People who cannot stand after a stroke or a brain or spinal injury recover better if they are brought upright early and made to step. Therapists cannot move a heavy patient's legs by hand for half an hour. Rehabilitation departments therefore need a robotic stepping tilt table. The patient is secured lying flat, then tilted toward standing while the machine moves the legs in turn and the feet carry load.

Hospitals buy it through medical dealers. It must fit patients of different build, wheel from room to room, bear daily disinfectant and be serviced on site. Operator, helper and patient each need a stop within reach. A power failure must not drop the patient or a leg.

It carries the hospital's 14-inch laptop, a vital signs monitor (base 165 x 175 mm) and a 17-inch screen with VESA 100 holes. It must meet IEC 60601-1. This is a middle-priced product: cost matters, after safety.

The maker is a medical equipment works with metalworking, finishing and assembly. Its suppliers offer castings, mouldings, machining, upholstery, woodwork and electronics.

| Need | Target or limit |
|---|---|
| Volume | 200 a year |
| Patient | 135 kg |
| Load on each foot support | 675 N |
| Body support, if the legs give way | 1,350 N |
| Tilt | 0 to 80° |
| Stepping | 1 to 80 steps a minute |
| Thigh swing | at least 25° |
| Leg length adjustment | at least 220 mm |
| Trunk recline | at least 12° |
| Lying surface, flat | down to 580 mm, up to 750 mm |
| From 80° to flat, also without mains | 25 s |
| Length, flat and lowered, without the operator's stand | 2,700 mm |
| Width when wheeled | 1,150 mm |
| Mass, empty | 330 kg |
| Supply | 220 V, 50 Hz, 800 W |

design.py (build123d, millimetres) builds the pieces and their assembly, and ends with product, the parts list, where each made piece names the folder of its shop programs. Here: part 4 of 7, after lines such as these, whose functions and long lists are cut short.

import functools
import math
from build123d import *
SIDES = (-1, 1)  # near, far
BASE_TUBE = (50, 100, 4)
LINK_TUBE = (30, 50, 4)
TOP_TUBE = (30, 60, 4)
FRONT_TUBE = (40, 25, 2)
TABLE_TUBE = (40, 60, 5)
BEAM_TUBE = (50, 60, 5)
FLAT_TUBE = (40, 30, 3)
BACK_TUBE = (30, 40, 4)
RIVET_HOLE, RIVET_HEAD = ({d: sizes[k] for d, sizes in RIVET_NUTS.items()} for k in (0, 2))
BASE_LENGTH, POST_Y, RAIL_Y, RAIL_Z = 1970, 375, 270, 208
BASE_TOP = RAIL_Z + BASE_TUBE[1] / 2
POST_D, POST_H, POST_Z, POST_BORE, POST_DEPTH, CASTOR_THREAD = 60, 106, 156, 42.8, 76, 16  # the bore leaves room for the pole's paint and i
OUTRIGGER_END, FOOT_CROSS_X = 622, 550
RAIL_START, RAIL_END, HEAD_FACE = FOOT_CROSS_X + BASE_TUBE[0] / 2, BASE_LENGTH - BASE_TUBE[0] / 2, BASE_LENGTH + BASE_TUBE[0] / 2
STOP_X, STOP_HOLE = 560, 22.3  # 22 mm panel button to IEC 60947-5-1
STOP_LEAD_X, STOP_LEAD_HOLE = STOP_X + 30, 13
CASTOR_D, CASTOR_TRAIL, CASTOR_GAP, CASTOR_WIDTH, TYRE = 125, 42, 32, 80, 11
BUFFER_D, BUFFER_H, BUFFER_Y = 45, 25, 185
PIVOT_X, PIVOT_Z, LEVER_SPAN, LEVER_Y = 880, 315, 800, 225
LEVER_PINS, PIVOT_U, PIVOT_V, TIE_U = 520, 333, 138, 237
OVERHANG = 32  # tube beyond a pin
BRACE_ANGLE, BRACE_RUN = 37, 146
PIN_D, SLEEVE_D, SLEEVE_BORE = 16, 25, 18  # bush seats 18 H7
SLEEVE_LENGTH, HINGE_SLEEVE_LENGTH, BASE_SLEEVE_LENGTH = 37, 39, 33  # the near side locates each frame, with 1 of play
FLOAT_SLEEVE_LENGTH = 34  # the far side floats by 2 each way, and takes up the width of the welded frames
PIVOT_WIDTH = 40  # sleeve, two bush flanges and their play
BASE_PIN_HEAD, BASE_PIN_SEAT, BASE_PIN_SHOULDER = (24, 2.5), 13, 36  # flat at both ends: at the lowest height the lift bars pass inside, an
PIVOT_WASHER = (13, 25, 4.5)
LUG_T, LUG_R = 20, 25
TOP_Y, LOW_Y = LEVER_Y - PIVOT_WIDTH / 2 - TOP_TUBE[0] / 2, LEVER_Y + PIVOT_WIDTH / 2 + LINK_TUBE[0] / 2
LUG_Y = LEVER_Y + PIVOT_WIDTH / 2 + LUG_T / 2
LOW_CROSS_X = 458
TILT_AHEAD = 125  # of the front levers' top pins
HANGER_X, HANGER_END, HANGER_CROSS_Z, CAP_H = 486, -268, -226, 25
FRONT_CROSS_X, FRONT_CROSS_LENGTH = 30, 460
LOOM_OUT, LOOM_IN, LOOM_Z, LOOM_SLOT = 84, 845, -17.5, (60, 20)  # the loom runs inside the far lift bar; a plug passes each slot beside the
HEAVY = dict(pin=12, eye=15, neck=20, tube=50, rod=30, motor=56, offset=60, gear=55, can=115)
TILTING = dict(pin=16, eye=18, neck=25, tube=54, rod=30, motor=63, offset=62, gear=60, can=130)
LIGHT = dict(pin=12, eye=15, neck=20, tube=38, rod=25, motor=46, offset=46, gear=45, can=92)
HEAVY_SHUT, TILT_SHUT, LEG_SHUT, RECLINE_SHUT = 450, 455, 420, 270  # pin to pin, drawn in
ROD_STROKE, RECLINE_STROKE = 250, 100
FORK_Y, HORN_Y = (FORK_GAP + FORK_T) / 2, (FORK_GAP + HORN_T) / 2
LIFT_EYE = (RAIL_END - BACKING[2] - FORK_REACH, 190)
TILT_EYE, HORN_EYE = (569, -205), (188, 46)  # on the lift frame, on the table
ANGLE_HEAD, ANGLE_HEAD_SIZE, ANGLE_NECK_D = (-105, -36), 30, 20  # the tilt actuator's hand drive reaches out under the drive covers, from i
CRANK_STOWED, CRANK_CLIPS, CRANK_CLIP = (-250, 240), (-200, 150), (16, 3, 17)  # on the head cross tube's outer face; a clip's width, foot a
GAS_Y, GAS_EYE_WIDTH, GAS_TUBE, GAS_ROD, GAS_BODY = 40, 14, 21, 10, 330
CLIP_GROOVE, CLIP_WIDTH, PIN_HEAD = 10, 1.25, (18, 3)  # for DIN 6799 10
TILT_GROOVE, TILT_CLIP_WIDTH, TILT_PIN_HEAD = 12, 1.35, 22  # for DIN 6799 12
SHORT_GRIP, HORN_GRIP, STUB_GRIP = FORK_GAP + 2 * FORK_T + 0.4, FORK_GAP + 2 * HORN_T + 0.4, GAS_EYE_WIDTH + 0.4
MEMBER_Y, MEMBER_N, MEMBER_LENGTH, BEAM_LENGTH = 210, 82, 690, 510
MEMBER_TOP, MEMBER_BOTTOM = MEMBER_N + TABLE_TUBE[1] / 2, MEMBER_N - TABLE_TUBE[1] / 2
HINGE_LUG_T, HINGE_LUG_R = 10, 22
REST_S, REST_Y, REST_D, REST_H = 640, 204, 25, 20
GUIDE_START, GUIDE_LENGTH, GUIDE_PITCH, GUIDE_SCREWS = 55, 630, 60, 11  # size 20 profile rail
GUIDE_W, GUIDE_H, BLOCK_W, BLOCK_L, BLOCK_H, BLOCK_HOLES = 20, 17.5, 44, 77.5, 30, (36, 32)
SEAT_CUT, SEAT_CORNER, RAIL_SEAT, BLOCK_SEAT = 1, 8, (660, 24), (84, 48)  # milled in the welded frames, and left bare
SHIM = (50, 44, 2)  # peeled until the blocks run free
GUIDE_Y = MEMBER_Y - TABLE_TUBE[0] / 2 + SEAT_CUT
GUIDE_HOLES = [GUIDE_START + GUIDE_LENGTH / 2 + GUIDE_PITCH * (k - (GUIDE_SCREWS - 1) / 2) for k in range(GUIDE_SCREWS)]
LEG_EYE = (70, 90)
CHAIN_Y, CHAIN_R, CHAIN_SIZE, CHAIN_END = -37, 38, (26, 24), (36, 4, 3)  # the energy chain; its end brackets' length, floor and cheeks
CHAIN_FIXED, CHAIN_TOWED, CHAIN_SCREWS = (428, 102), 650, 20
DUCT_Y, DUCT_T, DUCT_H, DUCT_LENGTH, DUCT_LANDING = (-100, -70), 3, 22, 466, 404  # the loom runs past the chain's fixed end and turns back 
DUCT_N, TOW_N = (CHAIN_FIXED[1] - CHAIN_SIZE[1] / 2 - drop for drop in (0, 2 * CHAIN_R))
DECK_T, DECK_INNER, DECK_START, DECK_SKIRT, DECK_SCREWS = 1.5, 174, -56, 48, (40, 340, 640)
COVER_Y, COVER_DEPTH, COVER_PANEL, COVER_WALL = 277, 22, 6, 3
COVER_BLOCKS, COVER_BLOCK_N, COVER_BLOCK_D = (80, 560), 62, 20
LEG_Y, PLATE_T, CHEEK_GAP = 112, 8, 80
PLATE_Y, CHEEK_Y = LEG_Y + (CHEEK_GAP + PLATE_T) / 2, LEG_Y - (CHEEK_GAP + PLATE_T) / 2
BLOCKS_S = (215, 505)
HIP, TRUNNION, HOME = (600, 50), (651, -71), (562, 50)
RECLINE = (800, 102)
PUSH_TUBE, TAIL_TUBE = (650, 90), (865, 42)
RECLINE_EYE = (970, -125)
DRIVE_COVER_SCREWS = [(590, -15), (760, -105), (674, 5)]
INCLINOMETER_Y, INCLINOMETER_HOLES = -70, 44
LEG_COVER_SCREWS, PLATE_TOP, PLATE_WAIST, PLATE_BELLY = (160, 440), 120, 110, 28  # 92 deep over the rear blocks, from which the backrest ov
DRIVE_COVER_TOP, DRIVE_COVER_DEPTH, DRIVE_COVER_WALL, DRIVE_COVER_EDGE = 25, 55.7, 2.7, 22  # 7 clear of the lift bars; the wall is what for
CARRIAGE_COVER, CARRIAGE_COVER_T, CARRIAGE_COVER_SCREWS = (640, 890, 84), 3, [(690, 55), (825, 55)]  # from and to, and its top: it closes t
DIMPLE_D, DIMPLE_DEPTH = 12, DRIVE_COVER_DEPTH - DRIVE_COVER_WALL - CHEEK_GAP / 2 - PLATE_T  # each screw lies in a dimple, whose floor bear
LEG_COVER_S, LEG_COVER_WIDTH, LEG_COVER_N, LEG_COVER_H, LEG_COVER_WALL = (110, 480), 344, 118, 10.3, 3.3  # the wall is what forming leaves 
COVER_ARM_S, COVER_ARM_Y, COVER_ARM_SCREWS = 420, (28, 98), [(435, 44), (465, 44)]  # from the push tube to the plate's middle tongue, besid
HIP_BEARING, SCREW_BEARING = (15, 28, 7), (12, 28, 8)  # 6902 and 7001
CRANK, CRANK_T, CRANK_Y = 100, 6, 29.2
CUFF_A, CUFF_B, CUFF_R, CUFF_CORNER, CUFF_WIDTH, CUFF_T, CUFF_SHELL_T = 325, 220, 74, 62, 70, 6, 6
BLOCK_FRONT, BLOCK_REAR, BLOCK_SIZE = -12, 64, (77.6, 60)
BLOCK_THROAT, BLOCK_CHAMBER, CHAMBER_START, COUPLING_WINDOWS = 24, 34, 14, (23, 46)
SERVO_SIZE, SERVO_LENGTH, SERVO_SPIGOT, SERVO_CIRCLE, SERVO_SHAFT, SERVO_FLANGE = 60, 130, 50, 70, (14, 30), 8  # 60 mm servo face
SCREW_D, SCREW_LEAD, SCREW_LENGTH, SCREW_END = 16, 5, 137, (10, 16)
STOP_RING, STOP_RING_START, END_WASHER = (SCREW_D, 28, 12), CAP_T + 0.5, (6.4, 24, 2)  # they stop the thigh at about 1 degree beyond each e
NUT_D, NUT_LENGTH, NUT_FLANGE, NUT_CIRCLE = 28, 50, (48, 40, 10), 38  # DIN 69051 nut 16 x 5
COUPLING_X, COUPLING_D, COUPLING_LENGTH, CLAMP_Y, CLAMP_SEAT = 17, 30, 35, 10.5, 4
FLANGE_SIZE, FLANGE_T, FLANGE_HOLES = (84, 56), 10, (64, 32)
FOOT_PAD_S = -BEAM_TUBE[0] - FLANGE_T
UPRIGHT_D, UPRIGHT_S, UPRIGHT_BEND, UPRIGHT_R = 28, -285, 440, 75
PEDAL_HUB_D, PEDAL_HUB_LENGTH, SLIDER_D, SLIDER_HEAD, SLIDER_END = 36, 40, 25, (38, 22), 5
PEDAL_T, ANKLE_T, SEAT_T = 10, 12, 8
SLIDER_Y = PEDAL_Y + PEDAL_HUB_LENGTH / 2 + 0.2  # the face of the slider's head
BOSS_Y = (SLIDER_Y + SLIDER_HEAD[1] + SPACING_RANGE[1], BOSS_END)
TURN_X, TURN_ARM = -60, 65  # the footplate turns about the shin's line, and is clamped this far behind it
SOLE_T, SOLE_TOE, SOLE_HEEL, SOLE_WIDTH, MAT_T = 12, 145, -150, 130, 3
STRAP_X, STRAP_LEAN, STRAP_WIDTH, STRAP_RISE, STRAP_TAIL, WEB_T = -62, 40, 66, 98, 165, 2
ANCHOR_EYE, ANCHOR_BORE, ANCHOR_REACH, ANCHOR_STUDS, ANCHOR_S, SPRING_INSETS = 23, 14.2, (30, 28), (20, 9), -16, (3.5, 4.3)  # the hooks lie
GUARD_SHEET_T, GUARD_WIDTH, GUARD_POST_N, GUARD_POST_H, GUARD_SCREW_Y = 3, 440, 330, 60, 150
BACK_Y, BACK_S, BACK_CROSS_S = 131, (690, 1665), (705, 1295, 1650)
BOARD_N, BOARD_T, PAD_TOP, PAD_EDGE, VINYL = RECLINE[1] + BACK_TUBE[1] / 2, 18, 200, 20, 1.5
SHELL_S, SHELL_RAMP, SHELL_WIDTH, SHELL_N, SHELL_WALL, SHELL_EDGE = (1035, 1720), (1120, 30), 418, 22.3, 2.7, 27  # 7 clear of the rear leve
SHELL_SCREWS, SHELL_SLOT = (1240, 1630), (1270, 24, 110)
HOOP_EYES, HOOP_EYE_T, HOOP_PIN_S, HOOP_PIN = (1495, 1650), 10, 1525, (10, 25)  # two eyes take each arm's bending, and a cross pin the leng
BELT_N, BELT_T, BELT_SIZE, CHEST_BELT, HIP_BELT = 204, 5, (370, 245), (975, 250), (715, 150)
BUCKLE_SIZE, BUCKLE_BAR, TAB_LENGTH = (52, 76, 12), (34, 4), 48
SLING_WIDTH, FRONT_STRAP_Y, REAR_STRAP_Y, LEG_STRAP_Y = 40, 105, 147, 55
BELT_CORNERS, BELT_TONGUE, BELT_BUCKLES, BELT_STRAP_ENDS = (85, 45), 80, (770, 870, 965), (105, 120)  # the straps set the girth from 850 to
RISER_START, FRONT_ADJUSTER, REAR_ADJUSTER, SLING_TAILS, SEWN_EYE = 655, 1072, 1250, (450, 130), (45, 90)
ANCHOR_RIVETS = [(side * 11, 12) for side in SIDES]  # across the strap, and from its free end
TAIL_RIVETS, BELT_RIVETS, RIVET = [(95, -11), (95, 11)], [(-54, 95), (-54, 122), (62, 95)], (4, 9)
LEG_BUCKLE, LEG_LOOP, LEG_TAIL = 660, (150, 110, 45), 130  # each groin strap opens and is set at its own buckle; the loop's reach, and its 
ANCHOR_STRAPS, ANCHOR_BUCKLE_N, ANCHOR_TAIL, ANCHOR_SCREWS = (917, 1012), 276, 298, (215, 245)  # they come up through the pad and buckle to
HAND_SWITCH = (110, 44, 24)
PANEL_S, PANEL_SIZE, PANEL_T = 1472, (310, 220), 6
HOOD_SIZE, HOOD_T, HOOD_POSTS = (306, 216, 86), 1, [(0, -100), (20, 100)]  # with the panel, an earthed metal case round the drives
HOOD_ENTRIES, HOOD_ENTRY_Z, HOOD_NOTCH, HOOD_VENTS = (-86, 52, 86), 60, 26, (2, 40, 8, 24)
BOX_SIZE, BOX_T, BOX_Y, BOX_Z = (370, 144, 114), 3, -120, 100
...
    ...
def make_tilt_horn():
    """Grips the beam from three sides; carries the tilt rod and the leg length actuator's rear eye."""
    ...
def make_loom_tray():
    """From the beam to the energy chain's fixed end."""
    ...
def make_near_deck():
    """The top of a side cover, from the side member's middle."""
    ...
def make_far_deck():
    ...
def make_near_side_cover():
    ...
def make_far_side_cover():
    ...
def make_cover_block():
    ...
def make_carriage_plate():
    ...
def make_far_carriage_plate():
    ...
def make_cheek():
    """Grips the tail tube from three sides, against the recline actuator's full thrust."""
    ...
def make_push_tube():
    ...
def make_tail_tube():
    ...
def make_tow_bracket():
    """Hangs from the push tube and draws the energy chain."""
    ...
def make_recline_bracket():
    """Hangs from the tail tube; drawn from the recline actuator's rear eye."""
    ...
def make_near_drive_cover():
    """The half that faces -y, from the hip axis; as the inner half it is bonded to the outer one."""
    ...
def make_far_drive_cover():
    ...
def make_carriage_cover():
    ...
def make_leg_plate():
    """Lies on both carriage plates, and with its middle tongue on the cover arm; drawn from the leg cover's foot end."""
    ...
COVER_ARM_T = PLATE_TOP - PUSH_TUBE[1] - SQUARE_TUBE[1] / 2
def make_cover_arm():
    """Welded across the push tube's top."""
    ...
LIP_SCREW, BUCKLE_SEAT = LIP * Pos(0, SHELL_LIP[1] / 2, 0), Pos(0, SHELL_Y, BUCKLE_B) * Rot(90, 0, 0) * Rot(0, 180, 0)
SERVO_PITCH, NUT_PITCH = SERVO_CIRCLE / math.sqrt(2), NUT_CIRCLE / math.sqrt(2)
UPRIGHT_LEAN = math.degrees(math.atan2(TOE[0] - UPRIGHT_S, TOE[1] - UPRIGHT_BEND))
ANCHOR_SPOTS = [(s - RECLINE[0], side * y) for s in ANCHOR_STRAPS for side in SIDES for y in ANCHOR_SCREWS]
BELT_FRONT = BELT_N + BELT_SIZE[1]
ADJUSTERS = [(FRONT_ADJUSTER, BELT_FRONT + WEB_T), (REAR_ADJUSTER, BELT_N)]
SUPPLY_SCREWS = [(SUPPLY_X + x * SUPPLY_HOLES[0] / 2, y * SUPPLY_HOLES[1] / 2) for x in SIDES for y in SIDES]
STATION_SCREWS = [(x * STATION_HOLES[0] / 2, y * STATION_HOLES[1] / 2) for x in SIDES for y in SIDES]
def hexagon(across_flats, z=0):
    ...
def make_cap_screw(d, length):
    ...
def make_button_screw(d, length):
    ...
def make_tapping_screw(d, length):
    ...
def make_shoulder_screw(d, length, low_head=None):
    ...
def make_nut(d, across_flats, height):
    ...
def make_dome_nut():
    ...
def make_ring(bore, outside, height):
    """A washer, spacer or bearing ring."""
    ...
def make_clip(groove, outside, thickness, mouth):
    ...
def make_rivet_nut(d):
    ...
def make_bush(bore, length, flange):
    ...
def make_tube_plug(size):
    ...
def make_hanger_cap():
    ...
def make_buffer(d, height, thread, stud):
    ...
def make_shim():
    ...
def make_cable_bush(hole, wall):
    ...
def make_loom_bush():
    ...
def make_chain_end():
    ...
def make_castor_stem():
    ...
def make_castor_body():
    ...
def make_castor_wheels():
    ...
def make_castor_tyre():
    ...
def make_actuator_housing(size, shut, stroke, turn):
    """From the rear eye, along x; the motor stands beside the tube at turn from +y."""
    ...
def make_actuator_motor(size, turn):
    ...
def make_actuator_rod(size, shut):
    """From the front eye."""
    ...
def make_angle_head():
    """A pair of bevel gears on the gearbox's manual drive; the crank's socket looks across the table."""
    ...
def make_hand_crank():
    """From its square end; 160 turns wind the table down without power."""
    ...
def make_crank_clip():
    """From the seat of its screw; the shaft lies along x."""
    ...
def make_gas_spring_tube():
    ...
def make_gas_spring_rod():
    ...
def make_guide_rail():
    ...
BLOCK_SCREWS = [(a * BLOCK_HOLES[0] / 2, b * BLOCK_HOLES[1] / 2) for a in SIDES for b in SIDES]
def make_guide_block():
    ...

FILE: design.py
def make_servo_rotor():
    with BuildPart() as rotor:
        with Locations((0, 0, -SERVO_SHAFT[1])):
            Cylinder(SERVO_SHAFT[0] / 2, SERVO_SHAFT[1] + 20, align=LOW)
        with Locations((0, 0, 15)):
            Cylinder(15, 70, align=LOW)
    return rotor.part


def make_coupling():
    with BuildPart() as coupling:
        Cylinder(COUPLING_D / 2, COUPLING_LENGTH, align=LOW)
        holes(SCREW_END[0], 14, DOWN, (0, 0, 0))
        holes(SERVO_SHAFT[0], 19, UP, (0, 0, COUPLING_LENGTH))
        with Locations((0, COUPLING_D / 2, 0), (0, COUPLING_D / 2, COUPLING_LENGTH)):
            Box(1.2, COUPLING_D, 24, mode=Mode.SUBTRACT)
        for d, depth in ((6, COUPLING_D / 2 - CLAMP_SEAT), (3.3, COUPLING_D / 2), (3, COUPLING_D)):
            holes(d, depth, FOOTWARD, *((-COUPLING_D / 2, CLAMP_Y, z - COUPLING_X) for z in COUPLING_WINDOWS))
    return coupling.part


SCREW_JOURNAL = CHAMBER_START - BLOCK_FRONT


def make_ball_screw():
    """From the shoulder that seats on the bearings."""
    with BuildPart() as screw:
        Cylinder(SCREW_D / 2, SCREW_LENGTH, align=HIGH)
        Cylinder(SCREW_BEARING[0] / 2, SCREW_JOURNAL, align=LOW)
        Cylinder(SCREW_END[0] / 2, SCREW_JOURNAL + SCREW_END[1], align=LOW)
        holes(6, 14, DOWN, (0, 0, -SCREW_LENGTH))
    return screw.part


def make_ball_nut():
    """From its flange's seat."""
    with BuildPart() as nut:
        Cylinder(NUT_FLANGE[0] / 2, NUT_FLANGE[2], align=LOW)
        Box(NUT_FLANGE[0], NUT_FLANGE[1], NUT_FLANGE[2], align=LOW, mode=Mode.INTERSECT)
        Cylinder(NUT_D / 2 - 0.01, NUT_LENGTH - NUT_FLANGE[2], align=HIGH)
        holes(SCREW_D + 0.1, NUT_LENGTH, UP, (0, 0, NUT_FLANGE[2]))
        holes(5.5, NUT_FLANGE[2], DOWN, *((x, y, 0) for x, y in square(NUT_PITCH)))
    return nut.part


# ---------------------------------------------------------------- Bought: electrics


def make_home_switch():
    with BuildPart() as switch:
        Cylinder(4, 32, align=LOW)
    return switch.part


def make_lugged_case(size, pitch, sockets):
    """A device with a screw lug at each end and a row of sockets on its top."""
    with BuildPart() as case:
        Box(*size, align=LOW)
        chamfer(case.faces().sort_by(Axis.Z)[-1].edges(), 1.5)
        Box(pitch + 10, 16, 3, align=LOW)
        holes(4.5, 3, DOWN, *((end * pitch / 2, 0, 0) for end in SIDES))
        with Locations((0, 0, size[2])):
            with GridLocations(size[0] / (sockets + 0.5), 1, sockets, 1):
                Box(size[0] / (sockets + 3), 12, 8, align=LOW)
    return case.part


def make_stop_button():
    with BuildPart() as button:
        with Locations((0, 0, 20)):
            Cylinder(20, 19, align=LOW)
        fillet(button.edges().sort_by(Axis.Z)[-1], 8)
        Cylinder(14.75, 11, align=LOW)
        with Locations((0, 0, -14)):
            Cylinder(11, 40, align=LOW)
    return button.part


def make_stop_contacts():
    """Fixing ring and two opening contacts, from the panel's back."""
    with BuildPart() as contacts:
        Cylinder(14.5, 14, align=HIGH)
        with Locations((0, 0, -14)):
            Box(36, 20, 30, align=HIGH)
        holes(22, 13, UP, (0, 0, 0))
    return contacts.part


def make_stop_station():
    with BuildPart() as station:
        Box(*STATION_SIZE, align=LOW)
        fillet(station.edges().filter_by(Axis.Z), 6)
        chamfer(station.faces().sort_by(Axis.Z)[-1].edges(), 2)
        holes(22, 14, UP, (0, 0, STATION_SIZE[2]))
        holes(4, 10, DOWN, *((x, y, 0) for x, y in STATION_SCREWS))
    return station.part


def make_hand_switch():
    """From the belt's edge, which its clip grips."""
    length, width, height = HAND_SWITCH
    with BuildPart() as switch:
        with BuildSketch():
            with Locations((20 - length / 2, 0)):
                RectangleRounded(length, width, 16)
        extrude(amount=height)
        fillet(switch.faces().sort_by(Axis.Z)[-1].edges(), 6)
        Cylinder(13, height + 4, align=LOW)
        extrude(ribbon(corners([(2, 1, 0), (2, -BELT_T - 0.7, 2), (-40, -BELT_T - 0.7, 0)], closed=False), 2), 10, both=True)
    return switch.part


def make_transformer():
    with BuildPart() as transformer:
        Cylinder(TRANSFORMER_SIZE[0] / 2, TRANSFORMER_SIZE[1], align=LOW)
        fillet(transformer.edges().filter_by(GeomType.CIRCLE), 14)
        holes(8, 18, DOWN, (0, 0, 0))
    return transformer.part


def make_power_supply():
    with BuildPart() as supply:
        Box(*SUPPLY_SIZE, align=LOW)
        with Locations((-SUPPLY_SIZE[0] / 2, 0, SUPPLY_SIZE[2])):
            Box(34, SUPPLY_SIZE[1] - 20, 14, align=HIGH, mode=Mode.SUBTRACT)  # terminals
        holes(4, 6, DOWN, *((x - SUPPLY_X, y, 0) for x, y in SUPPLY_SCREWS))
    return supply.part


def make_mains_inlet():
    with BuildPart() as inlet:
        Box(31, 51.5, 3, align=LOW)
        with BuildSketch():
            SlotOverall(INLET_HOLES + 10, 12)
        extrude(amount=3)
        with BuildSketch():
            RectangleRounded(INLET_CUT[0] - 0.4, INLET_CUT[1] - 0.4, 2)
        extrude(amount=-42)
        with Locations((0, -13.5, 3)):
            Box(24, 16, 16, align=HIGH, mode=Mode.SUBTRACT)
        with Locations((0, 14, 3)):
            Box(18, 12, 4, align=LOW)
        with Locations((-INLET_HOLES / 2 - 5.5, 0, 0)):
            Box(2, 56, 22, align=LOW)  # drip hood
        holes(3.4, 3, DOWN, *((side * INLET_HOLES / 2, 0, 0) for side in SIDES))
    return inlet.part


def make_gland():
    with BuildPart() as gland:
        Cylinder(8, 8, align=HIGH)
        extrude(hexagon(19), 19)
        Cylinder(9, 25, align=LOW)
        holes(10, 33, UP, (0, 0, 25))
    return gland.part


def make_actuator_box():
    """From its flange on the head cross tube."""
    length, width, height = CONTROL_SIZE
    with BuildPart() as box:
        Box(length, width, height, align=(Align.MAX, Align.CENTER, Align.CENTER))
        fillet(box.edges().filter_by(Axis.X), 10)
        with Locations((0, 0, 10)):
            Box(5, CONTROL_HOLES + 16, height + 20, align=(Align.MAX, Align.CENTER, Align.CENTER))
        holes(6.6, 5, HEADWARD, *((0, side * CONTROL_HOLES / 2, 40) for side in SIDES))
        with Locations(*(Pos(-length, y, z) * FOOTWARD for y in (-24, 0, 24) for z in (-12, 12))):
            Cylinder(8, 14, align=LOW)  # keyed plugs: four actuators, handset, motion board
    return box.part


def make_pole_outlet():
    """From its back; the inlet and three sockets lie in a row."""
    with BuildPart() as outlet:
        Box(*OUTLET_SIZE, align=LOW)
        fillet(outlet.edges().filter_by(Axis.Z), 4)
        with Locations((0, 0, OUTLET_SIZE[2])):
            with GridLocations(OUTLET_SIZE[0] / 4, 1, 4, 1):
                Box(16, 22, 2, align=LOW)
    return outlet.part


def make_handset():
    (length, width, height), depth = HANDSET_SIZE, HANDSET_WELL[2]
    with BuildPart() as handset:
        with BuildSketch():
            RectangleRounded(length, width, 16)
        extrude(amount=height)
        fillet(handset.faces().sort_by(Axis.Z)[-1].edges(), 3)
        with BuildSketch(Plane.XY.offset(height)):
            RectangleRounded(*HANDSET_WELL[:2], 8)
        extrude(amount=-depth, mode=Mode.SUBTRACT)
        with Locations((0, 0, height - depth)):
            with GridLocations(20, 20, 5, 2):
                Cylinder(7, 1.5, align=LOW)
        holes(MAGNET[0] + 0.1, MAGNET[1], DOWN, *((side * MAGNET_PITCH / 2, 0, 0) for side in SIDES))
    return handset.part


def make_magnet():
    with BuildPart() as magnet:
        Cylinder(MAGNET[0] / 2, MAGNET[1], align=LOW)
    return magnet.part


def make_laptop():
    """From its hinge edge."""
    width, depth, height = LAPTOP_SIZE
    with BuildPart() as laptop:
        with BuildSketch():
            with Locations((0, -depth / 2)):
                RectangleRounded(width, depth, 8)
        extrude(amount=height)
        chamfer(laptop.faces().sort_by(Axis.Z)[0].edges(), 3)
        with Locations((0, -82, height)):
            with GridLocations(19, 19, 15, 6):
                Box(16, 16, 1.5, align=LOW)
        with Locations((0, -183, height)):
            Box(100, 60, 0.6, align=HIGH, mode=Mode.SUBTRACT)
    return laptop.part


def make_laptop_lid():
    width, depth, _ = LAPTOP_SIZE
    with BuildPart() as lid:
        with BuildSketch(Plane.XZ):
            with Locations((0, depth / 2)):
                RectangleRounded(width, depth, 8)
        extrude(amount=-7)
        with Locations((0, 0, depth / 2 + 3)):
            Box(width - 24, 2, depth - 40, mode=Mode.SUBTRACT)
    return lid.part


def make_display(width, height):
    """Lies in a recess of this size."""
    with BuildPart() as glass:
        Box(width - 2, 1, height - 2, align=(Align.CENTER, Align.MIN, Align.CENTER))
    return glass.part


MONITOR_DISPLAY, MONITOR_BEZEL, MONITOR_KEYS = (122, 162), (134, 184, 1.5), (50, 15, 6)
MONITOR_GLASS = Pos(0, -MONITOR_SIZE[1] / 2 + 4, 55) * Rot(-10, 0, 0) * Pos(0, 0, 92)


def monitor_front_view():
    front, height = -MONITOR_SIZE[1] / 2, MONITOR_SIZE[2]
    slope = [(front + 4 + 195 * sin(10), 55 + 195 * cos(10), 60), (front + 4, 55, 100)]
    return outline(corners([(front, 0, 5), (front + 32, 0, 0), (front + 40, 150, 400), (front + MONITOR_LEAN + 32, height, 0), (front + MONITOR_LEAN, height, 6), *slope]), Plane.YZ)


def make_monitor_front():
    (width, height, rise), half = MONITOR_BEZEL, MONITOR_SIZE[0] / 2
    with BuildPart() as front:
        extrude(monitor_front_view(), half, both=True)
        with BuildSketch(Plane(MONITOR_GLASS * toward(-1))):
            with Locations((0, 7)):
                RectangleRounded(width, height, 6)
        extrude(amount=rise, both=True)
        with Locations(MONITOR_GLASS * Pos(0, 1, 0)):
            Box(MONITOR_DISPLAY[0], 4, MONITOR_DISPLAY[1], align=(Align.CENTER, Align.MAX, Align.CENTER), mode=Mode.SUBTRACT)
        with BuildSketch(Plane(MONITOR_GLASS * Pos(0, 0, MONITOR_DISPLAY[1] / 2 + 9) * toward(-1))):
            SlotOverall(24, 6)  # alarm lamp
        extrude(amount=rise + 1.5)
        holes(12, 6, toward(-1), *((x, -MONITOR_SIZE[1] / 2, 24) for x in (-55, -30, -5)))  # lead sockets
        holes(3, 2, toward(-1), *((45 + 8 * x, -MONITOR_SIZE[1] / 2, 22 + 8 * z) for x in (-1, 0, 1) for z in (-1, 0, 1)))  # loudspeaker
    return front.part


def make_monitor_display():
    x, pitch, count = MONITOR_KEYS
    with BuildPart() as glass:
        add(make_display(*MONITOR_DISPLAY))
        with BuildSketch(Plane.XZ):
            with Locations(*((x, 20 - pitch * k) for k in range(count)), (x, -pitch * count + 18)):
                SlotOverall(14, 9)
        extrude(amount=1)
    return glass.part


def make_monitor_case():
    back, height = MONITOR_SIZE[1] / 2, MONITOR_SIZE[2]
    view = corners([(-back + 20, 0, 0), (back, 0, 8), (back, 200, 20), (back - 55, 220, 12), (back - 55, height - 20, 12), (-back + MONITOR_LEAN + 20, height - 3, 0), (-back + 28, 150, 0)])
    with BuildPart() as case:
        extrude(outline(view, Plane.YZ), MONITOR_SIZE[0] / 2 - 1, both=True)
        fillet(case.faces().sort_by(Axis.Y)[-1].edges().filter_by(Axis.Z), 6)
        extrude(monitor_front_view(), MONITOR_SIZE[0] / 2, both=True, mode=Mode.SUBTRACT)
        with Locations(*((side * MONITOR_SIZE[0] / 2, back, 0) for side in SIDES)):
            Box(16, 2 * 110, 2 * 14, mode=Mode.SUBTRACT)  # steps for a bed rail's clamp
        with Locations((0, back - 55, 236)):
            Box(90, 2 * 18, 20, mode=Mode.SUBTRACT)  # carrying grip
        holes(4, 10, DOWN, *((0, side * SHELF_HOLES / 2, 0) for side in SIDES))
    return case.part


def make_screen():
    """From the middle of its mounting face."""
    width, depth, height = SCREEN_SIZE
    with BuildPart() as screen:
        with Locations((0, -depth, 0)):
            Box(width, 18, height, align=(Align.CENTER, Align.MIN, Align.CENTER))
        fillet(screen.edges().filter_by(Axis.Y), 4)
        with BuildSketch(Plane.XZ.offset(depth - 18)):
            RectangleRounded(width - 70, height - 60, 30)
        with BuildSketch(Plane.XZ):
            RectangleRounded(width - 180, height - 130, 30)
        loft()
        with Locations((0, -depth, 2)):
            Box(width - 34, 4, height - 38, mode=Mode.SUBTRACT)
        holes(4, 10, toward(1), *((x, 0, z) for x, z in square(VESA)))
    return screen.part


def make_screen_head():
    """A tilt and swivel head that sits on the post's top."""
    seat = SCREEN_SEAT.position
    with BuildPart() as head:
        with Locations((0, 0, 8)):
            Cylinder(HEAD_D / 2, HEAD_SOCKET + 8, align=HIGH)
        extrude(outline([(0, 0, 14), (seat.X + 35, 8, 12), (seat.X, seat.Y + 26, 14)], Plane.XY.offset(seat.Z + 8)), -45)
        with Locations((seat.X + 24, 4, seat.Z - 30)):
            Cylinder(15, 145, align=HIGH)  # friction barrel
        with Locations(SCREEN_SEAT):
            Box(VESA + 16, 3, VESA + 16, align=(Align.CENTER, Align.MIN, Align.CENTER))
            Box(40, 24, 50, align=(Align.CENTER, Align.MIN, Align.CENTER))
        holes(SCREEN_POST[0] + HEAD_PLAY, SCREEN_POST_H, UP, (HEAD_PLAY / 2, 0, 0))  # its set screw has taken up the play
        holes(6, HEAD_D / 2, HEADWARD, (HEAD_D / 2, 0, -HEAD_SOCKET + 15))
        with Locations(*(SCREEN_SEAT * Pos(x, 0, z) * toward(1) for x, z in square(VESA))):
            Cylinder(2.25, 6, mode=Mode.SUBTRACT)
    return head.part


# ---------------------------------------------------------------- Assembly

PLACES = {}


def copies(name, piece, places):
    PLACES.setdefault(name, []).extend(places)
    return [place * piece for place in places]


def tube_ends(frame, start, end):
    return [frame * Pos(start, 0, 0) * FOOTWARD, frame * Pos(end, 0, 0) * HEADWARD]


def centred(frame, length):
    """For a turned piece that lies across the frame's origin."""
    return frame * Pos(0, -length / 2, 0) * toward(1)


def facing_out(frame, half):
    return [frame * Pos(0, side * half, 0) * toward(side) for side in SIDES]


def facing_in(frame, half):
    return [frame * Pos(0, side * half, 0) * toward(-side) for side in SIDES]


if __name__ == "__main__":
    lever_pivots = [lever * at(pin) for lever in LEVER_SIDES for pin in (TOP_PIN, LOW_PIN)]
    base_pivots = [frame * at(BASE_PIN, side * shift) for frame, side, shift in zip(LEVER_SIDES, 2 * SIDES, 3 * [(SLEEVE_LENGTH - BASE_SLEEVE_LENGTH) / 2] + [0])]
    tilt_pivots = [LIFT * Pos(0, side * TOP_Y, 0) for side in SIDES]
    bar_ends = [place for bar in tilt_pivots for place in tube_ends(bar, -OVERHANG, TILT_AHEAD + LEVER_SPAN + OVERHANG)]
    recline_pivots = [TABLE * at(RECLINE, side * BACK_Y) for side in SIDES]
    sleeve_lengths = {"Pivot sleeve": SLEEVE_LENGTH, "Base sleeve": BASE_SLEEVE_LENGTH, "Hinge sleeve": HINGE_SLEEVE_LENGTH, "Float sleeve": FLOAT_SLEEVE_LENGTH}
    sleeve_kinds = [f"{kind} sleeve" for kind in 2 * ("Pivot", "Pivot", "Float", "Float") + ("Pivot", "Float") + ("Base", "Base", "Base", "Float") + ("Hinge", "Float")]
    bushed = list(zip(sleeve_kinds, lever_pivots + tilt_pivots + base_pivots + recline_pivots))
    sleeved = lambda name: [centred(pivot, sleeve_lengths[kind]) for kind, pivot in bushed if kind == name]
    top_seats = [place for lever in LEVERS for place in facing_out(lever * at(TOP_PIN), LEVER_Y + PIVOT_WIDTH / 2)]
    low_seats = [place for lever in LEVERS for place in facing_out(lever * at(LOW_PIN), LOW_Y + LINK_TUBE[0] / 2)]
    base_seats = [place for lever in LEVERS for place in facing_out(lever * at(BASE_PIN), LUG_Y + LUG_T / 2)]
    tilt_seats = facing_out(LIFT, TOP_Y + PIVOT_WIDTH / 2 + HINGE_LUG_T)
    recline_seats = facing_in(TABLE * at(RECLINE), PLATE_Y + PLATE_T / 2 - 50)
    nut_seats = top_seats + low_seats + tilt_seats + recline_seats
    short_pins = [at(LIFT_EYE), LOW_FORK, TABLE * at(RECLINE_EYE), BACK_FORK, LEG_FORK]
    long_pins = [LIFT * at(TILT_EYE), TABLE * at(HORN_EYE)]
    leg_pin = TABLE * at(LEG_EYE)
    guides = facing_in(TABLE * Pos(0, 0, MEMBER_N), GUIDE_Y)
    skirts = facing_out(TABLE * Pos(0, 0, COVER_BLOCK_N), COVER_Y)
    drive_axes, nut_axes = [drive * HEADWARD for drive in DRIVES], [nut * HEADWARD for nut in NUTS]
    dimples = [TABLE * at(point, side * (LEG_Y + DRIVE_COVER_DEPTH - DIMPLE_DEPTH)) * toward(side) for side in SIDES for point in DRIVE_COVER_SCREWS]
    block_axes = [axis * Rot(0, 0, 90 - 90 * side) for axis, side in zip(drive_axes, SIDES)]
    chain_ends = [TABLE * Pos(CHAIN_FIXED[0], CHAIN_Y, DUCT_N), TABLE * Pos(CHAIN_TOWED, CHAIN_Y, TOW_N)]
    inclinometer = TABLE * Pos(TAIL_TUBE[0] + FLAT_TUBE[0] / 2, INCLINOMETER_Y, TAIL_TUBE[1]) * HEADWARD * ACROSS
    leg_cover, leg_plate = (TABLE * Pos(LEG_COVER_S[0], 0, n) for n in (LEG_COVER_N, PLATE_TOP))
    cuff_sides = [cuff * Rot(0, 0, 90 - 90 * side) for cuff, side in zip(CUFFS, SIDES)]
    cuff_pivots = [cuff * Pos(0, CUFF_R, 0) * toward(1) for cuff in cuff_sides]
    skirt_seats = [arm * seat for arm in ARMS for seat in SKIRT_SEATS]
    flanges = [TABLE * Pos(FOOT_PAD_S, side * MEMBER_Y, MEMBER_N) * FOOTWARD for side in SIDES]

    bosses = facing_out(TOE_AXIS * Rot(0, UPRIGHT_LEAN - 90, 0), BOSS_Y[0])
    sliders = facing_in(TOE_AXIS * Rot(0, -90, 0), SLIDER_Y + SLIDER_HEAD[1])
    straps = [sole * Pos(STRAP_X, 0, SOLE_T / 2) * Rot(0, STRAP_LEAN, 0) * Rot(0, 0, 90 + 90 * side) for sole, side in zip(SOLES, SIDES)]
    buckle_seats = [cuff * BUCKLE_SEAT for cuff in cuff_sides] + [strap * Pos(0, SOLE_WIDTH / 2, 0) * Rot(90, 0, 0) * Rot(0, 180, 0) for strap in straps]
    eyelets = [cuff * LIP_SCREW for cuff in cuff_sides] + [strap * Pos(0, -SOLE_WIDTH / 2, 0) * toward(-1) for strap in straps]
    anchor_nuts = [top * Pos(0, 0, -ANCHOR_REACH[0] - RIVET_HEAD[8]) for _, top in SPRING_ENDS]
    guard_posts = [TABLE * Pos(UPRIGHT_S - UPRIGHT_D / 2, side * MEMBER_Y, GUARD_POST_N) * FOOTWARD for side in SIDES]
    back, shell = TABLE * Pos(RECLINE[0], 0, BOARD_N), TABLE * Pos(SHELL_S[0], 0, BOARD_N) * DOWN
    hoop_seats = facing_out(TABLE * Pos(HOOP_PIN_S, 0, RECLINE[1]), BACK_Y + BACK_TUBE[0] / 2)
    anchor_seats = [back * Pos(x, y, 0) * DOWN for x, y in ANCHOR_SPOTS]
    hood_posts = [PANEL * Pos(x, y, PANEL_T) for x, y in HOOD_POSTS]
    hood_entries = [PANEL * Pos((HOOD_T - HOOD_SIZE[0]) / 2, y, PANEL_T) for y in HOOD_ENTRIES]
    shell_posts = [TABLE * Pos(s, side * BACK_Y, BOARD_N - BACK_TUBE[1]) * DOWN for side in SIDES for s in SHELL_SCREWS]
    shell_post_h = round(BOARD_N - BACK_TUBE[1] - RIVET_HEAD[5] - SHELL_N - SHELL_WALL)
    station = DESK * Pos(*STATION, TRAY_Z)
    stops = [Pos(STOP_X, POST_Y, BASE_TOP), station * Pos(0, 0, STATION_SIZE[2])]
    hand_switch = TABLE * Pos(HIP_BELT[0] + HIP_BELT[1] / 2, BELT_SIZE[0] / 2, BELT_N + 135) * toward(1)
    collars = [DESK * Pos(0, 0, TRAY_Z) * Rot(0, 0, -90), DESK * Pos(0, 0, SHELF_Z), SCREEN_ARM * Rot(0, 0, 90)]
    rings = [DESK * Pos(0, 0, z - RING_H) for z in (SHELF_Z, SCREEN_ARM_Z)]
    on_pole = lambda frame, z, length: frame * Pos(SCREW_BITE - POLE_TUBE[0] / 2 - length, 0, z) * FOOTWARD
    buckles = [TABLE * Pos(s, 0, BELT_FRONT) for s in BELT_BUCKLES]
    adjusters = [TABLE * at(spot, side * y) * ACROSS for spot, y in zip(ADJUSTERS, (FRONT_STRAP_Y, REAR_STRAP_Y)) for side in SIDES]
    leg_buckles = [TABLE * Pos(LEG_BUCKLE, side * LEG_STRAP_Y, BELT_FRONT) * Rot(0, 0, -90) for side in SIDES]
    anchors = [TABLE * Pos(s, 0, PAD_TOP) * Rot(0, 0, 90 - 90 * side) for s in ANCHOR_STRAPS for side in SIDES]
    anchor_buckles = [anchor * Pos(0, BELT_SIZE[0] / 2, ANCHOR_BUCKLE_N - PAD_TOP) * toward(1) * Rot(0, 0, 180) for anchor in anchors]
    harness_buckles = buckles + adjusters + leg_buckles + anchor_buckles
    tail_rivets = [adjuster * Pos(y, SLING_TAILS[0] - x, BUCKLE_SIZE[2] + WEB_T) for adjuster in adjusters[:2] for x, y in TAIL_RIVETS]
    tail_rivets += [anchor * Pos(x, ANCHOR_TAIL - y, WEB_T) for anchor in anchors for x, y in ANCHOR_RIVETS]
    lift_buffers, rest_buffers = [Pos(FOOT_CROSS_X, side * BUFFER_Y, BASE_TOP) for side in SIDES], [TABLE * Pos(REST_S, side * REST_Y, MEMBER_BOTTOM) * DOWN for side in SIDES]
    pitch_clamps, turn_clamps = facing_out(TOE_AXIS * at(PITCH_CLAMP) * Rot(0, 168, 0), LEG_Y + ANKLE_T / 2), [axis * Pos(-TURN_ARM, 0, 0) * DOWN * Rot(0, 0, side * 30) for axis, side in zip(TURN_AXES, SIDES)]
    screw_tips = [axis * Pos(0, 0, BLOCK_FRONT - SCREW_LENGTH) for axis in drive_axes]
    crank_clips = [Pos(HEAD_FACE, y, CRANK_STOWED[1]) * HEADWARD * ACROSS for y in CRANK_CLIPS]
    battery, *contactors = (Pos(BASE_LENGTH, y, BASE_TOP - BASE_TUBE[1]) * ACROSS * DOWN for y in (BATTERY_Y, *CONTACTORS_Y))
    handset = station * Pos(HANDSET_X, 0, 0)
    box_back = POWER_BOX * Pos(BOX_SIZE[0] / 2, 0, 0)
    inlet = box_back * Pos(0, *INLET) * HEADWARD
    earth_studs = [POWER_BOX * Pos(*EARTH, 0), LID * Pos(*LID_EARTH, 0) * DOWN]
    earths = [
        *(Pos(BASE_LENGTH, y, BASE_TOP - BASE_TUBE[1]) * DOWN for y in BASE_EARTHS), *(tilt_pivots[1] * Pos(x, 0, -TOP_TUBE[1] / 2) * DOWN for x in LIFT_EARTHS), TABLE * Pos(-BEAM_TUBE[0] / 2, BEAM_EARTH_Y, MEMBER_BOTTOM) * DOWN,
        TABLE * at(CHEEK_EARTH, PLATE_T / 2 - CHEEK_Y) * toward(1), TABLE * Pos(BACK_CROSS_S[0] + BACK_TUBE[0] / 2, BACK_EARTH_Y, RECLINE[1]) * HEADWARD,
        Pos(0, POST_Y, RAIL_Z) * at(OUTRIGGER_EARTH, BASE_TUBE[0] / 2) * toward(1), Pos(POLE_TUBE[0] / 2, POST_Y, POLE_EARTH_Z) * HEADWARD,
    ]
    braces = [lever * Pos(PIVOT_U - LINK_TUBE[1] / 2 - BRACE_RUN, 0, LINK_TUBE[1] / 2) * Rot(0, -BRACE_ANGLE, 0) for lever in LEVER_SIDES]
    clips = [
        *(Pos(x, RAIL_Y + BASE_TUBE[0] / 2, RAIL_CLIP_Z) * toward(1) for x in RAIL_CLIPS), braces[3] * Pos(100, -LINK_TUBE[0] / 2, 0) * toward(-1), TABLE * Pos(-BEAM_TUBE[0] / 2, -58, MEMBER_BOTTOM) * DOWN,
        TABLE * Pos(DUCT_LANDING, sum(DUCT_Y) / 2 + 1, DUCT_N), *(TABLE * at(TAIL_TUBE, y) * Pos(0, 0, FLAT_TUBE[1] / 2) for y in (-37, -92, 92)),
        *facing_in(TABLE * Pos(1100, 0, RECLINE[1]), BACK_Y - BACK_TUBE[0] / 2), TABLE * Pos(1100, -66, BOARD_N) * DOWN, TABLE * Pos(160, sum(DUCT_Y) / 2 + 1, DUCT_N), TABLE * Pos(-BEAM_TUBE[0] / 2, 84, MEMBER_BOTTOM) * DOWN,
        LEVER_SIDES[3] * Pos(TILT_LEAD_CLIPS[0], -LINK_TUBE[0] / 2, 0) * toward(-1) * ACROSS, tilt_pivots[1] * Pos(TILT_LEAD_CLIPS[1], 0, -TOP_TUBE[1] / 2) * DOWN,
        tilt_pivots[1] * Pos(HANGER_X + LINK_TUBE[1] / 2, 0, TILT_LEAD_CLIPS[2]) * HEADWARD,
    ]
    ties = [Pos(x, POST_Y, z) for x, z in zip((0, -POLE_OFFSET), POLE_TIES)]
    outlet = DESK * Pos(OUTLET_X, 0, SHELF_Z + COLLAR_H - CHANNEL_T) * DOWN

    castor_post, post_cap, side_rail, pivot_lug, actuator_lug = make_castor_post(), make_post_cap(), make_side_rail(), make_pivot_lug(), make_actuator_lug()
    castor_stem, castor_body, castor_wheels, castor_tyre = make_castor_stem(), make_castor_body(), make_castor_wheels(), make_castor_tyre()
    lever_bar, lever_arm, brace, link_plug = make_lever_bar(), make_lever_arm(), make_brace(), make_tube_plug(LINK_TUBE)
    long_pivot, e_clip = make_shoulder_screw(PIN_D, 70), make_clip(CLIP_GROOVE, 20, 1.2, 8.5)
    near_drive_cover, far_drive_cover = make_near_drive_cover(), make_far_drive_cover()
    cap_m5x16, button_m4x8, button_m4x10 = make_cap_screw(5, 16), make_button_screw(4, 8), make_button_screw(4, 10)

    assembly = Compound(children=[
        *copies("Castor post", castor_post, POSTS[:1] + POSTS[2:]),  # Castor post
        POSTS[1] * make_pole_post(),  # Pole post-1
        Pos(0, -POST_Y, RAIL_Z) * make_near_outrigger(),  # Near outrigger-1
        Pos(0, POST_Y, RAIL_Z) * make_far_outrigger(),  # Far outrigger-1
        Pos(FOOT_CROSS_X, 0, RAIL_Z) * ACROSS * make_foot_cross_tube(),  # Foot cross tube-1
        Pos(BASE_LENGTH, 0, RAIL_Z) * ACROSS * make_head_cross_tube(),  # Head cross tube-1
        *copies("Side rail", side_rail, [Pos(RAIL_START, side * RAIL_Y, RAIL_Z) for side in SIDES]),  # Side rail
        *copies("Pivot lug", pivot_lug, [Pos(PIVOT_X + k * LEVER_SPAN, side * LUG_Y, PIVOT_Z) for k in (0, 1) for side in SIDES]),  # Pivot lug
        Pos(RAIL_END, 0, RAIL_Z) * FOOTWARD * make_backing_plate(),  # Backing plate-1
        *copies("Actuator lug", actuator_lug, [fork * Pos(0, side * FORK_Y, 0) for fork in (at(LIFT_EYE) * FOOTWARD, LOW_FORK, LEG_FORK * FOOTWARD, BACK_FORK * FOOTWARD) for side in SIDES]),  # Actuator lug
        *copies("Post cap", post_cap, [post * Pos(0, 0, POST_H - POST_CAP_STEPS[0][1]) for post in POSTS[:1] + POSTS[2:]]),  # Post cap
        *copies("Base plug", make_tube_plug(BASE_TUBE), [Pos(OUTRIGGER_END, side * POST_Y, RAIL_Z) * HEADWARD for side in SIDES]),  # Base plug
        Pos(STOP_LEAD_X, POST_Y, BASE_TOP - BASE_TUBE[1] + BASE_TUBE[2]) * DOWN * make_cable_bush(STOP_LEAD_HOLE, BASE_TUBE[2]),  # Stop lead bush-1
        *copies("Buffer rivet nut", make_rivet_nut(8), lift_buffers + anchor_nuts),  # Buffer rivet nut
        *copies("Lift buffer", make_buffer(BUFFER_D, BUFFER_H, 8, 23), [seat * Pos(0, 0, RIVET_HEAD[8]) for seat in lift_buffers]),  # Lift buffer
        *copies("Rivet nut", make_rivet_nut(6), [Pos(RAIL_END, y, z) * FOOTWARD for y, z in HEAD_MOUNTS] + rest_buffers),  # Rivet nut
        *copies("Castor stem", castor_stem, POSTS),  # Castor stem
        *copies("Castor body", castor_body, CASTORS),  # Castor body
        *copies("Castor wheels", castor_wheels, [centred(axle, CASTOR_WIDTH) for axle in AXLES]),  # Castor wheels
        *copies("Castor tyre", castor_tyre, [place for axle in AXLES for place in facing_out(axle, (CASTOR_WIDTH + CASTOR_GAP) / 4)]),  # Castor tyre

        *copies("Lever bar", lever_bar, LEVER_SIDES),  # Lever bar
        *copies("Lever arm", lever_arm, [lever * Pos(PIVOT_U, 0, 0) * FOOTWARD for lever in LEVER_SIDES]),  # Lever arm
        *copies("Brace", brace, braces),  # Brace
        LEVERS[1] * Pos(TIE_U, 0, 0) * ACROSS * make_lever_tie(),  # Lever tie-1
        *copies("Pivot sleeve", make_pivot_sleeve(), sleeved("Pivot sleeve")),  # Pivot sleeve
        *copies("Float sleeve", make_float_sleeve(), sleeved("Float sleeve")),  # Float sleeve
        *copies("Base sleeve", make_base_sleeve(), sleeved("Base sleeve")),  # Base sleeve
        *copies("Pivot bush", make_bush(PIN_D, 12, 24), [place for kind, pivot in bushed for place in facing_out(pivot, sleeve_lengths[kind] / 2)]),  # Pivot bush
        *copies("Link plug", link_plug, [place for lever in LEVER_SIDES for place in (*tube_ends(lever, -OVERHANG, LEVER_PINS + OVERHANG), lever * Pos(PIVOT_U, 0, PIVOT_V + OVERHANG))]),  # Link plug
        *copies("Low bar", make_low_bar(), [LOW_FRAME * Pos(0, side * LOW_Y, 0) for side in SIDES]),  # Low bar
        LOW_FRAME * Pos(LOW_CROSS_X, 0, 0) * ACROSS * make_low_cross_tube(),  # Low cross tube-1
        *copies("Link plug", link_plug, [place for side in SIDES for place in tube_ends(LOW_FRAME * Pos(0, side * LOW_Y, 0), -OVERHANG, LEVER_SPAN + OVERHANG)]),  # Link plug
        *copies("Lift bar", make_lift_bar(), tilt_pivots),  # Lift bar
        *copies("Hanger", make_hanger(), [bar * Pos(HANGER_X, 0, -TOP_TUBE[1] / 2) * HEADWARD for bar in tilt_pivots]),  # Hanger
        *copies("Brace", brace, [bar * Pos(HANGER_X - LINK_TUBE[1] / 2 - BRACE_RUN, 0, -TOP_TUBE[1] / 2) * Rot(0, BRACE_ANGLE, 0) * DOWN for bar in tilt_pivots]),  # Brace
        LIFT * Pos(HANGER_X, 0, HANGER_CROSS_Z) * ACROSS * make_hanger_cross_tube(),  # Hanger cross tube-1
        LIFT * Pos(FRONT_CROSS_X, 0, -(TOP_TUBE[1] + FRONT_TUBE[1]) / 2) * ACROSS * make_front_cross_tube(),  # Front cross tube-1
        *copies("Front tube plug", make_tube_plug(FRONT_TUBE), tube_ends(LIFT * Pos(FRONT_CROSS_X, 0, -(TOP_TUBE[1] + FRONT_TUBE[1]) / 2) * ACROSS, -FRONT_CROSS_LENGTH / 2, FRONT_CROSS_LENGTH / 2)),  # Front tube plug
        *copies("Tilt lug", make_tilt_lug(), [LIFT * at(TILT_EYE, side * HORN_Y) for side in SIDES]),  # Tilt lug
        *copies("Lift bar plug", make_tube_plug(TOP_TUBE), bar_ends),  # Lift bar plug
        *copies("Pivot boss", make_pivot_boss(), facing_out(LEVERS[1], TOP_Y - TOP_TUBE[0] / 2)),  # Pivot boss
        *copies("Loom bush", make_loom_bush(), [tilt_pivots[1] * Pos(x, 0, TOP_TUBE[2] - TOP_TUBE[1] / 2) * DOWN for x in (LOOM_OUT, LOOM_IN)]),  # Loom bush
        *copies("Hanger cap", make_hanger_cap(), [bar * Pos(HANGER_X, 0, HANGER_END) * DOWN for bar in tilt_pivots]),  # Hanger cap
        *copies("Long pivot screw", long_pivot, [seat * DOWN for seat in top_seats[:2] + low_seats]),  # Long pivot screw
        *copies("Rear pivot screw", make_shoulder_screw(PIN_D, 60), [seat * DOWN for seat in top_seats[2:]]),  # Rear pivot screw
        *copies("Base pin", make_base_pin(), [seat * Pos(0, 0, -LUG_T - BASE_PIN_SHOULDER - BASE_PIN_HEAD[1]) for seat in base_seats[:3]]),  # Base pin
        *copies("Float pin", make_float_pin(), [base_seats[3] * Pos(0, 0, -LUG_T - FLOAT_PIN_STEPS[0][1])]),  # Float pin
        *copies("Base pin washer", make_ring(*END_WASHER), base_seats),  # Base pin washer
        *copies("Base pin screw", make_button_screw(6, 12), [seat * Pos(0, 0, END_WASHER[2]) for seat in base_seats]),  # Base pin screw
        *copies("Tilt pivot screw", make_shoulder_screw(PIN_D, 60), [seat * DOWN for seat in tilt_seats]),  # Tilt pivot screw
        *copies("Recline pivot screw", make_shoulder_screw(PIN_D, 50), [seat * DOWN for seat in recline_seats]),  # Recline pivot screw
        *copies("Pivot washer", make_ring(*PIVOT_WASHER), nut_seats),  # Pivot washer
        *copies("Dome nut", make_dome_nut(), [seat * Pos(0, 0, PIVOT_WASHER[2]) for seat in nut_seats]),  # Dome nut

        LIFT_STRUT * make_actuator_housing(HEAVY, HEAVY_SHUT, ROD_STROKE, 0),  # Lift actuator housing-1
        LIFT_STRUT * make_actuator_motor(HEAVY, 0),  # Lift actuator motor-1
        LIFT_STRUT * Pos(LIFT_REACH, 0, 0) * make_actuator_rod(HEAVY, HEAVY_SHUT),  # Lift actuator rod-1
        TILT_STRUT * make_actuator_housing(TILTING, TILT_SHUT, ROD_STROKE, -90),  # Tilt actuator housing-1
        TILT_STRUT * make_actuator_motor(TILTING, -90),  # Tilt actuator motor-1
        TILT_STRUT * Pos(TILT_REACH, 0, 0) * make_actuator_rod(TILTING, TILT_SHUT),  # Tilt actuator rod-1
        TILT_STRUT * at(ANGLE_HEAD) * make_angle_head(),  # Tilt actuator angle head-1
        Pos(HEAD_FACE + CRANK_CLIP[2], *CRANK_STOWED) * toward(1) * Rot(0, 0, 90) * make_hand_crank(),  # Tilt actuator crank-1
        *copies("Crank clip", make_crank_clip(), crank_clips),  # Crank clip
        *copies("Crank clip screw", button_m4x8, [clip * Pos(0, 0, CRANK_CLIP[1]) for clip in crank_clips]),  # Crank clip screw
        *copies("Gas spring rod", make_gas_spring_rod(), [TILT_STRUT * Pos(0, side * GAS_Y, 0) for side in SIDES]),  # Gas spring rod
        *copies("Gas spring tube", make_gas_spring_tube(), [TILT_STRUT * Pos(TILT_REACH, side * GAS_Y, 0) for side in SIDES]),  # Gas spring tube
        LEG_STRUT * make_actuator_housing(LIGHT, LEG_SHUT, ROD_STROKE, 0),  # Leg actuator housing-1
        LEG_STRUT * make_actuator_motor(LIGHT, 0),  # Leg actuator motor-1
        LEG_STRUT * Pos(LEG_REACH, 0, 0) * make_actuator_rod(LIGHT, LEG_SHUT),  # Leg actuator rod-1
        RECLINE_STRUT * make_actuator_housing(LIGHT, RECLINE_SHUT, RECLINE_STROKE, 0),  # Recline actuator housing-1
        RECLINE_STRUT * make_actuator_motor(LIGHT, 0),  # Recline actuator motor-1
        RECLINE_STRUT * Pos(RECLINE_REACH, 0, 0) * make_actuator_rod(LIGHT, RECLINE_SHUT),  # Recline actuator rod-1
        *copies("Actuator pin", make_actuator_pin(), [facing_in(pin, SHORT_GRIP / 2 + PIN_HEAD[1])[1] for pin in short_pins]),  # Actuator pin
        *copies("Horn pin", make_horn_pin(), [facing_in(leg_pin, HORN_GRIP / 2 + PIN_HEAD[1])[1]]),  # Horn pin
        *copies("Tilt pin", make_tilt_pin(), [facing_in(pin, TILT_PIN_LENGTH / 2)[1] for pin in long_pins]),  # Tilt pin
        *copies("Tilt pin clip", make_clip(TILT_GROOVE, 23, 1.3, 10.3), [facing_out(pin, HORN_GRIP / 2)[0] for pin in long_pins]),  # Tilt pin clip
        *copies("Pin clip", e_clip, [facing_out(pin, grip / 2)[0] for pins, grip in ((short_pins, SHORT_GRIP), ([leg_pin], HORN_GRIP)) for pin in pins] + [place for pin in long_pins for place in facing_out(pin, GAS_Y + STUB_GRIP / 2)]),  # Pin clip

        TABLE * Pos(-BEAM_TUBE[0] / 2, 0, MEMBER_N) * ACROSS * make_table_beam(),  # Table beam-1
        TABLE * Pos(0, -MEMBER_Y, MEMBER_N) * make_near_member(),  # Near member-1
        TABLE * Pos(0, MEMBER_Y, MEMBER_N) * make_far_member(),  # Far member-1
        *copies("Hinge lug", make_hinge_lug(), [TABLE * Pos(0, side * TOP_Y + way * (PIVOT_WIDTH + HINGE_LUG_T) / 2, 0) for side in SIDES for way in SIDES]),  # Hinge lug
        *copies("Foot pad", make_foot_pad(), [flange * Pos(0, 0, -FLANGE_T / 2) for flange in flanges]),  # Foot pad
        *copies("Tilt horn", make_tilt_horn(), [TABLE * Pos(0, side * HORN_Y, 0) for side in SIDES]),  # Tilt horn
        *copies("Member plug", make_tube_plug(TABLE_TUBE), [TABLE * Pos(MEMBER_LENGTH, side * MEMBER_Y, MEMBER_N) * HEADWARD for side in SIDES]),  # Member plug
        *copies("Rest buffer", make_buffer(REST_D, REST_H, 6, 18), [seat * Pos(0, 0, RIVET_HEAD[6]) for seat in rest_buffers]),  # Rest buffer
        *copies("Guide rail", make_guide_rail(), [guide * Pos(GUIDE_START, 0, 0) for guide in guides]),  # Guide rail

        *copies("Rail screw", cap_m5x16, [guide * Pos(s, 0, GUIDE_H - 8.5) for guide in guides for s in GUIDE_HOLES]),  # Rail screw
        TABLE * Pos(0, 0, DUCT_N) * make_loom_tray(),  # Loom tray-1
        *copies("Chain end", make_chain_end(), chain_ends),  # Chain end
        *copies("Chain screw", make_button_screw(4, 6), [end * Pos(x * CHAIN_SCREWS / 2, 0, -DUCT_T) * DOWN for end in chain_ends for x in SIDES]),  # Chain screw
        inclinometer * make_lugged_case((32, 30, 16), INCLINOMETER_HOLES, 1),  # Inclinometer-1
        *copies("Inclinometer screw", button_m4x8, [inclinometer * Pos(end * INCLINOMETER_HOLES / 2, 0, 3) for end in SIDES]),  # Inclinometer screw
        TABLE * Pos(0, -MEMBER_Y, MEMBER_TOP) * make_near_deck(),  # Near deck-1
        TABLE * Pos(0, MEMBER_Y, MEMBER_TOP) * make_far_deck(),  # Far deck-1
        *copies("Deck screw", button_m4x8, [TABLE * Pos(s, side * MEMBER_Y, MEMBER_TOP + DECK_T) for side in SIDES for s in DECK_SCREWS]),  # Deck screw
        TABLE * Pos(0, -COVER_Y, 0) * toward(-1) * make_near_side_cover(),  # Near side cover-1
        TABLE * Pos(0, COVER_Y, 0) * Rot(0, 0, 180) * toward(-1) * make_far_side_cover(),  # Far side cover-1
        *copies("Cover block", make_cover_block(), [skirt * Pos(s, 0, 0) for skirt in skirts for s in COVER_BLOCKS]),  # Cover block
        *copies("Cover block screw", make_tapping_screw(4.2, 16), [skirt * Pos(s, 0, -DECK_T) * DOWN for skirt in skirts for s in COVER_BLOCKS]),  # Cover block screw

        TABLE * Pos(0, -PLATE_Y, 0) * make_carriage_plate(),  # Carriage plate-1
        TABLE * Pos(0, PLATE_Y, 0) * make_far_carriage_plate(),  # Far carriage plate-1
        chain_ends[1] * make_tow_bracket(),  # Tow bracket-1
        *copies("Cheek", make_cheek(), [TABLE * Pos(0, side * CHEEK_Y, 0) for side in SIDES]),  # Cheek
        TABLE * at(PUSH_TUBE) * ACROSS * make_push_tube(),  # Push tube-1
        TABLE * at(TAIL_TUBE) * ACROSS * make_tail_tube(),  # Tail tube-1
        *copies("Recline bracket", make_recline_bracket(), [TABLE * at(RECLINE_EYE, side * FORK_Y) for side in SIDES]),  # Recline bracket
        *copies("Guide block", make_guide_block(), [guide * Pos(s, 0, 0) for guide in guides for s in BLOCKS_S]),  # Guide block
        *copies("Block shim", make_shim(), [guide * Pos(s, 0, BLOCK_H) for guide in guides for s in BLOCKS_S]),  # Block shim
        *copies("Block screw", make_cap_screw(5, 14), [guide * Pos(s + x, y, BLOCK_H + SHIM[2] + PLATE_T - SEAT_CUT) for guide in guides for s in BLOCKS_S for x, y in BLOCK_SCREWS]),  # Block screw
        *copies("Trunnion bush", make_bush(10, 9, 18), [place for y in (PLATE_Y, CHEEK_Y) for place in facing_in(TABLE * at(TRUNNION), y - PLATE_T / 2)]),  # Trunnion bush
        *copies("Home switch", make_home_switch(), facing_in(TABLE * at(HOME), LEG_Y - CRANK_Y - CRANK_T / 2 - 1.5)),  # Home switch
        *copies("Home switch nut", make_nut(8, 13, 4), facing_in(TABLE * at(HOME), CHEEK_Y - PLATE_T / 2)),  # Home switch nut
        *copies("Near drive cover", near_drive_cover, [TABLE * Pos(HIP[0], side * LEG_Y, 0) * toward(-1) for side in SIDES]),  # Near drive cover
        *copies("Far drive cover", far_drive_cover, [TABLE * Pos(HIP[0], side * LEG_Y, 0) * Rot(0, 0, 180) * toward(-1) for side in SIDES]),  # Far drive cover
        *copies("Drive cover screw", button_m4x10, dimples),  # Drive cover screw
        *copies("Carriage cover", make_carriage_cover(), [TABLE * Pos(0, side * (PLATE_Y + (PLATE_T + CARRIAGE_COVER_T) / 2), 0) for side in SIDES]),  # Carriage cover
        *copies("Carriage cover screw", button_m4x10, [seat for point in CARRIAGE_COVER_SCREWS for seat in facing_out(TABLE * at(point), PLATE_Y + PLATE_T / 2 + CARRIAGE_COVER_T)]),  # Carriage cover screw
        TABLE * Pos(COVER_ARM_S, 0, PLATE_TOP - COVER_ARM_T) * make_cover_arm(),  # Cover arm-1
        leg_plate * make_leg_plate(),  # Leg plate-1
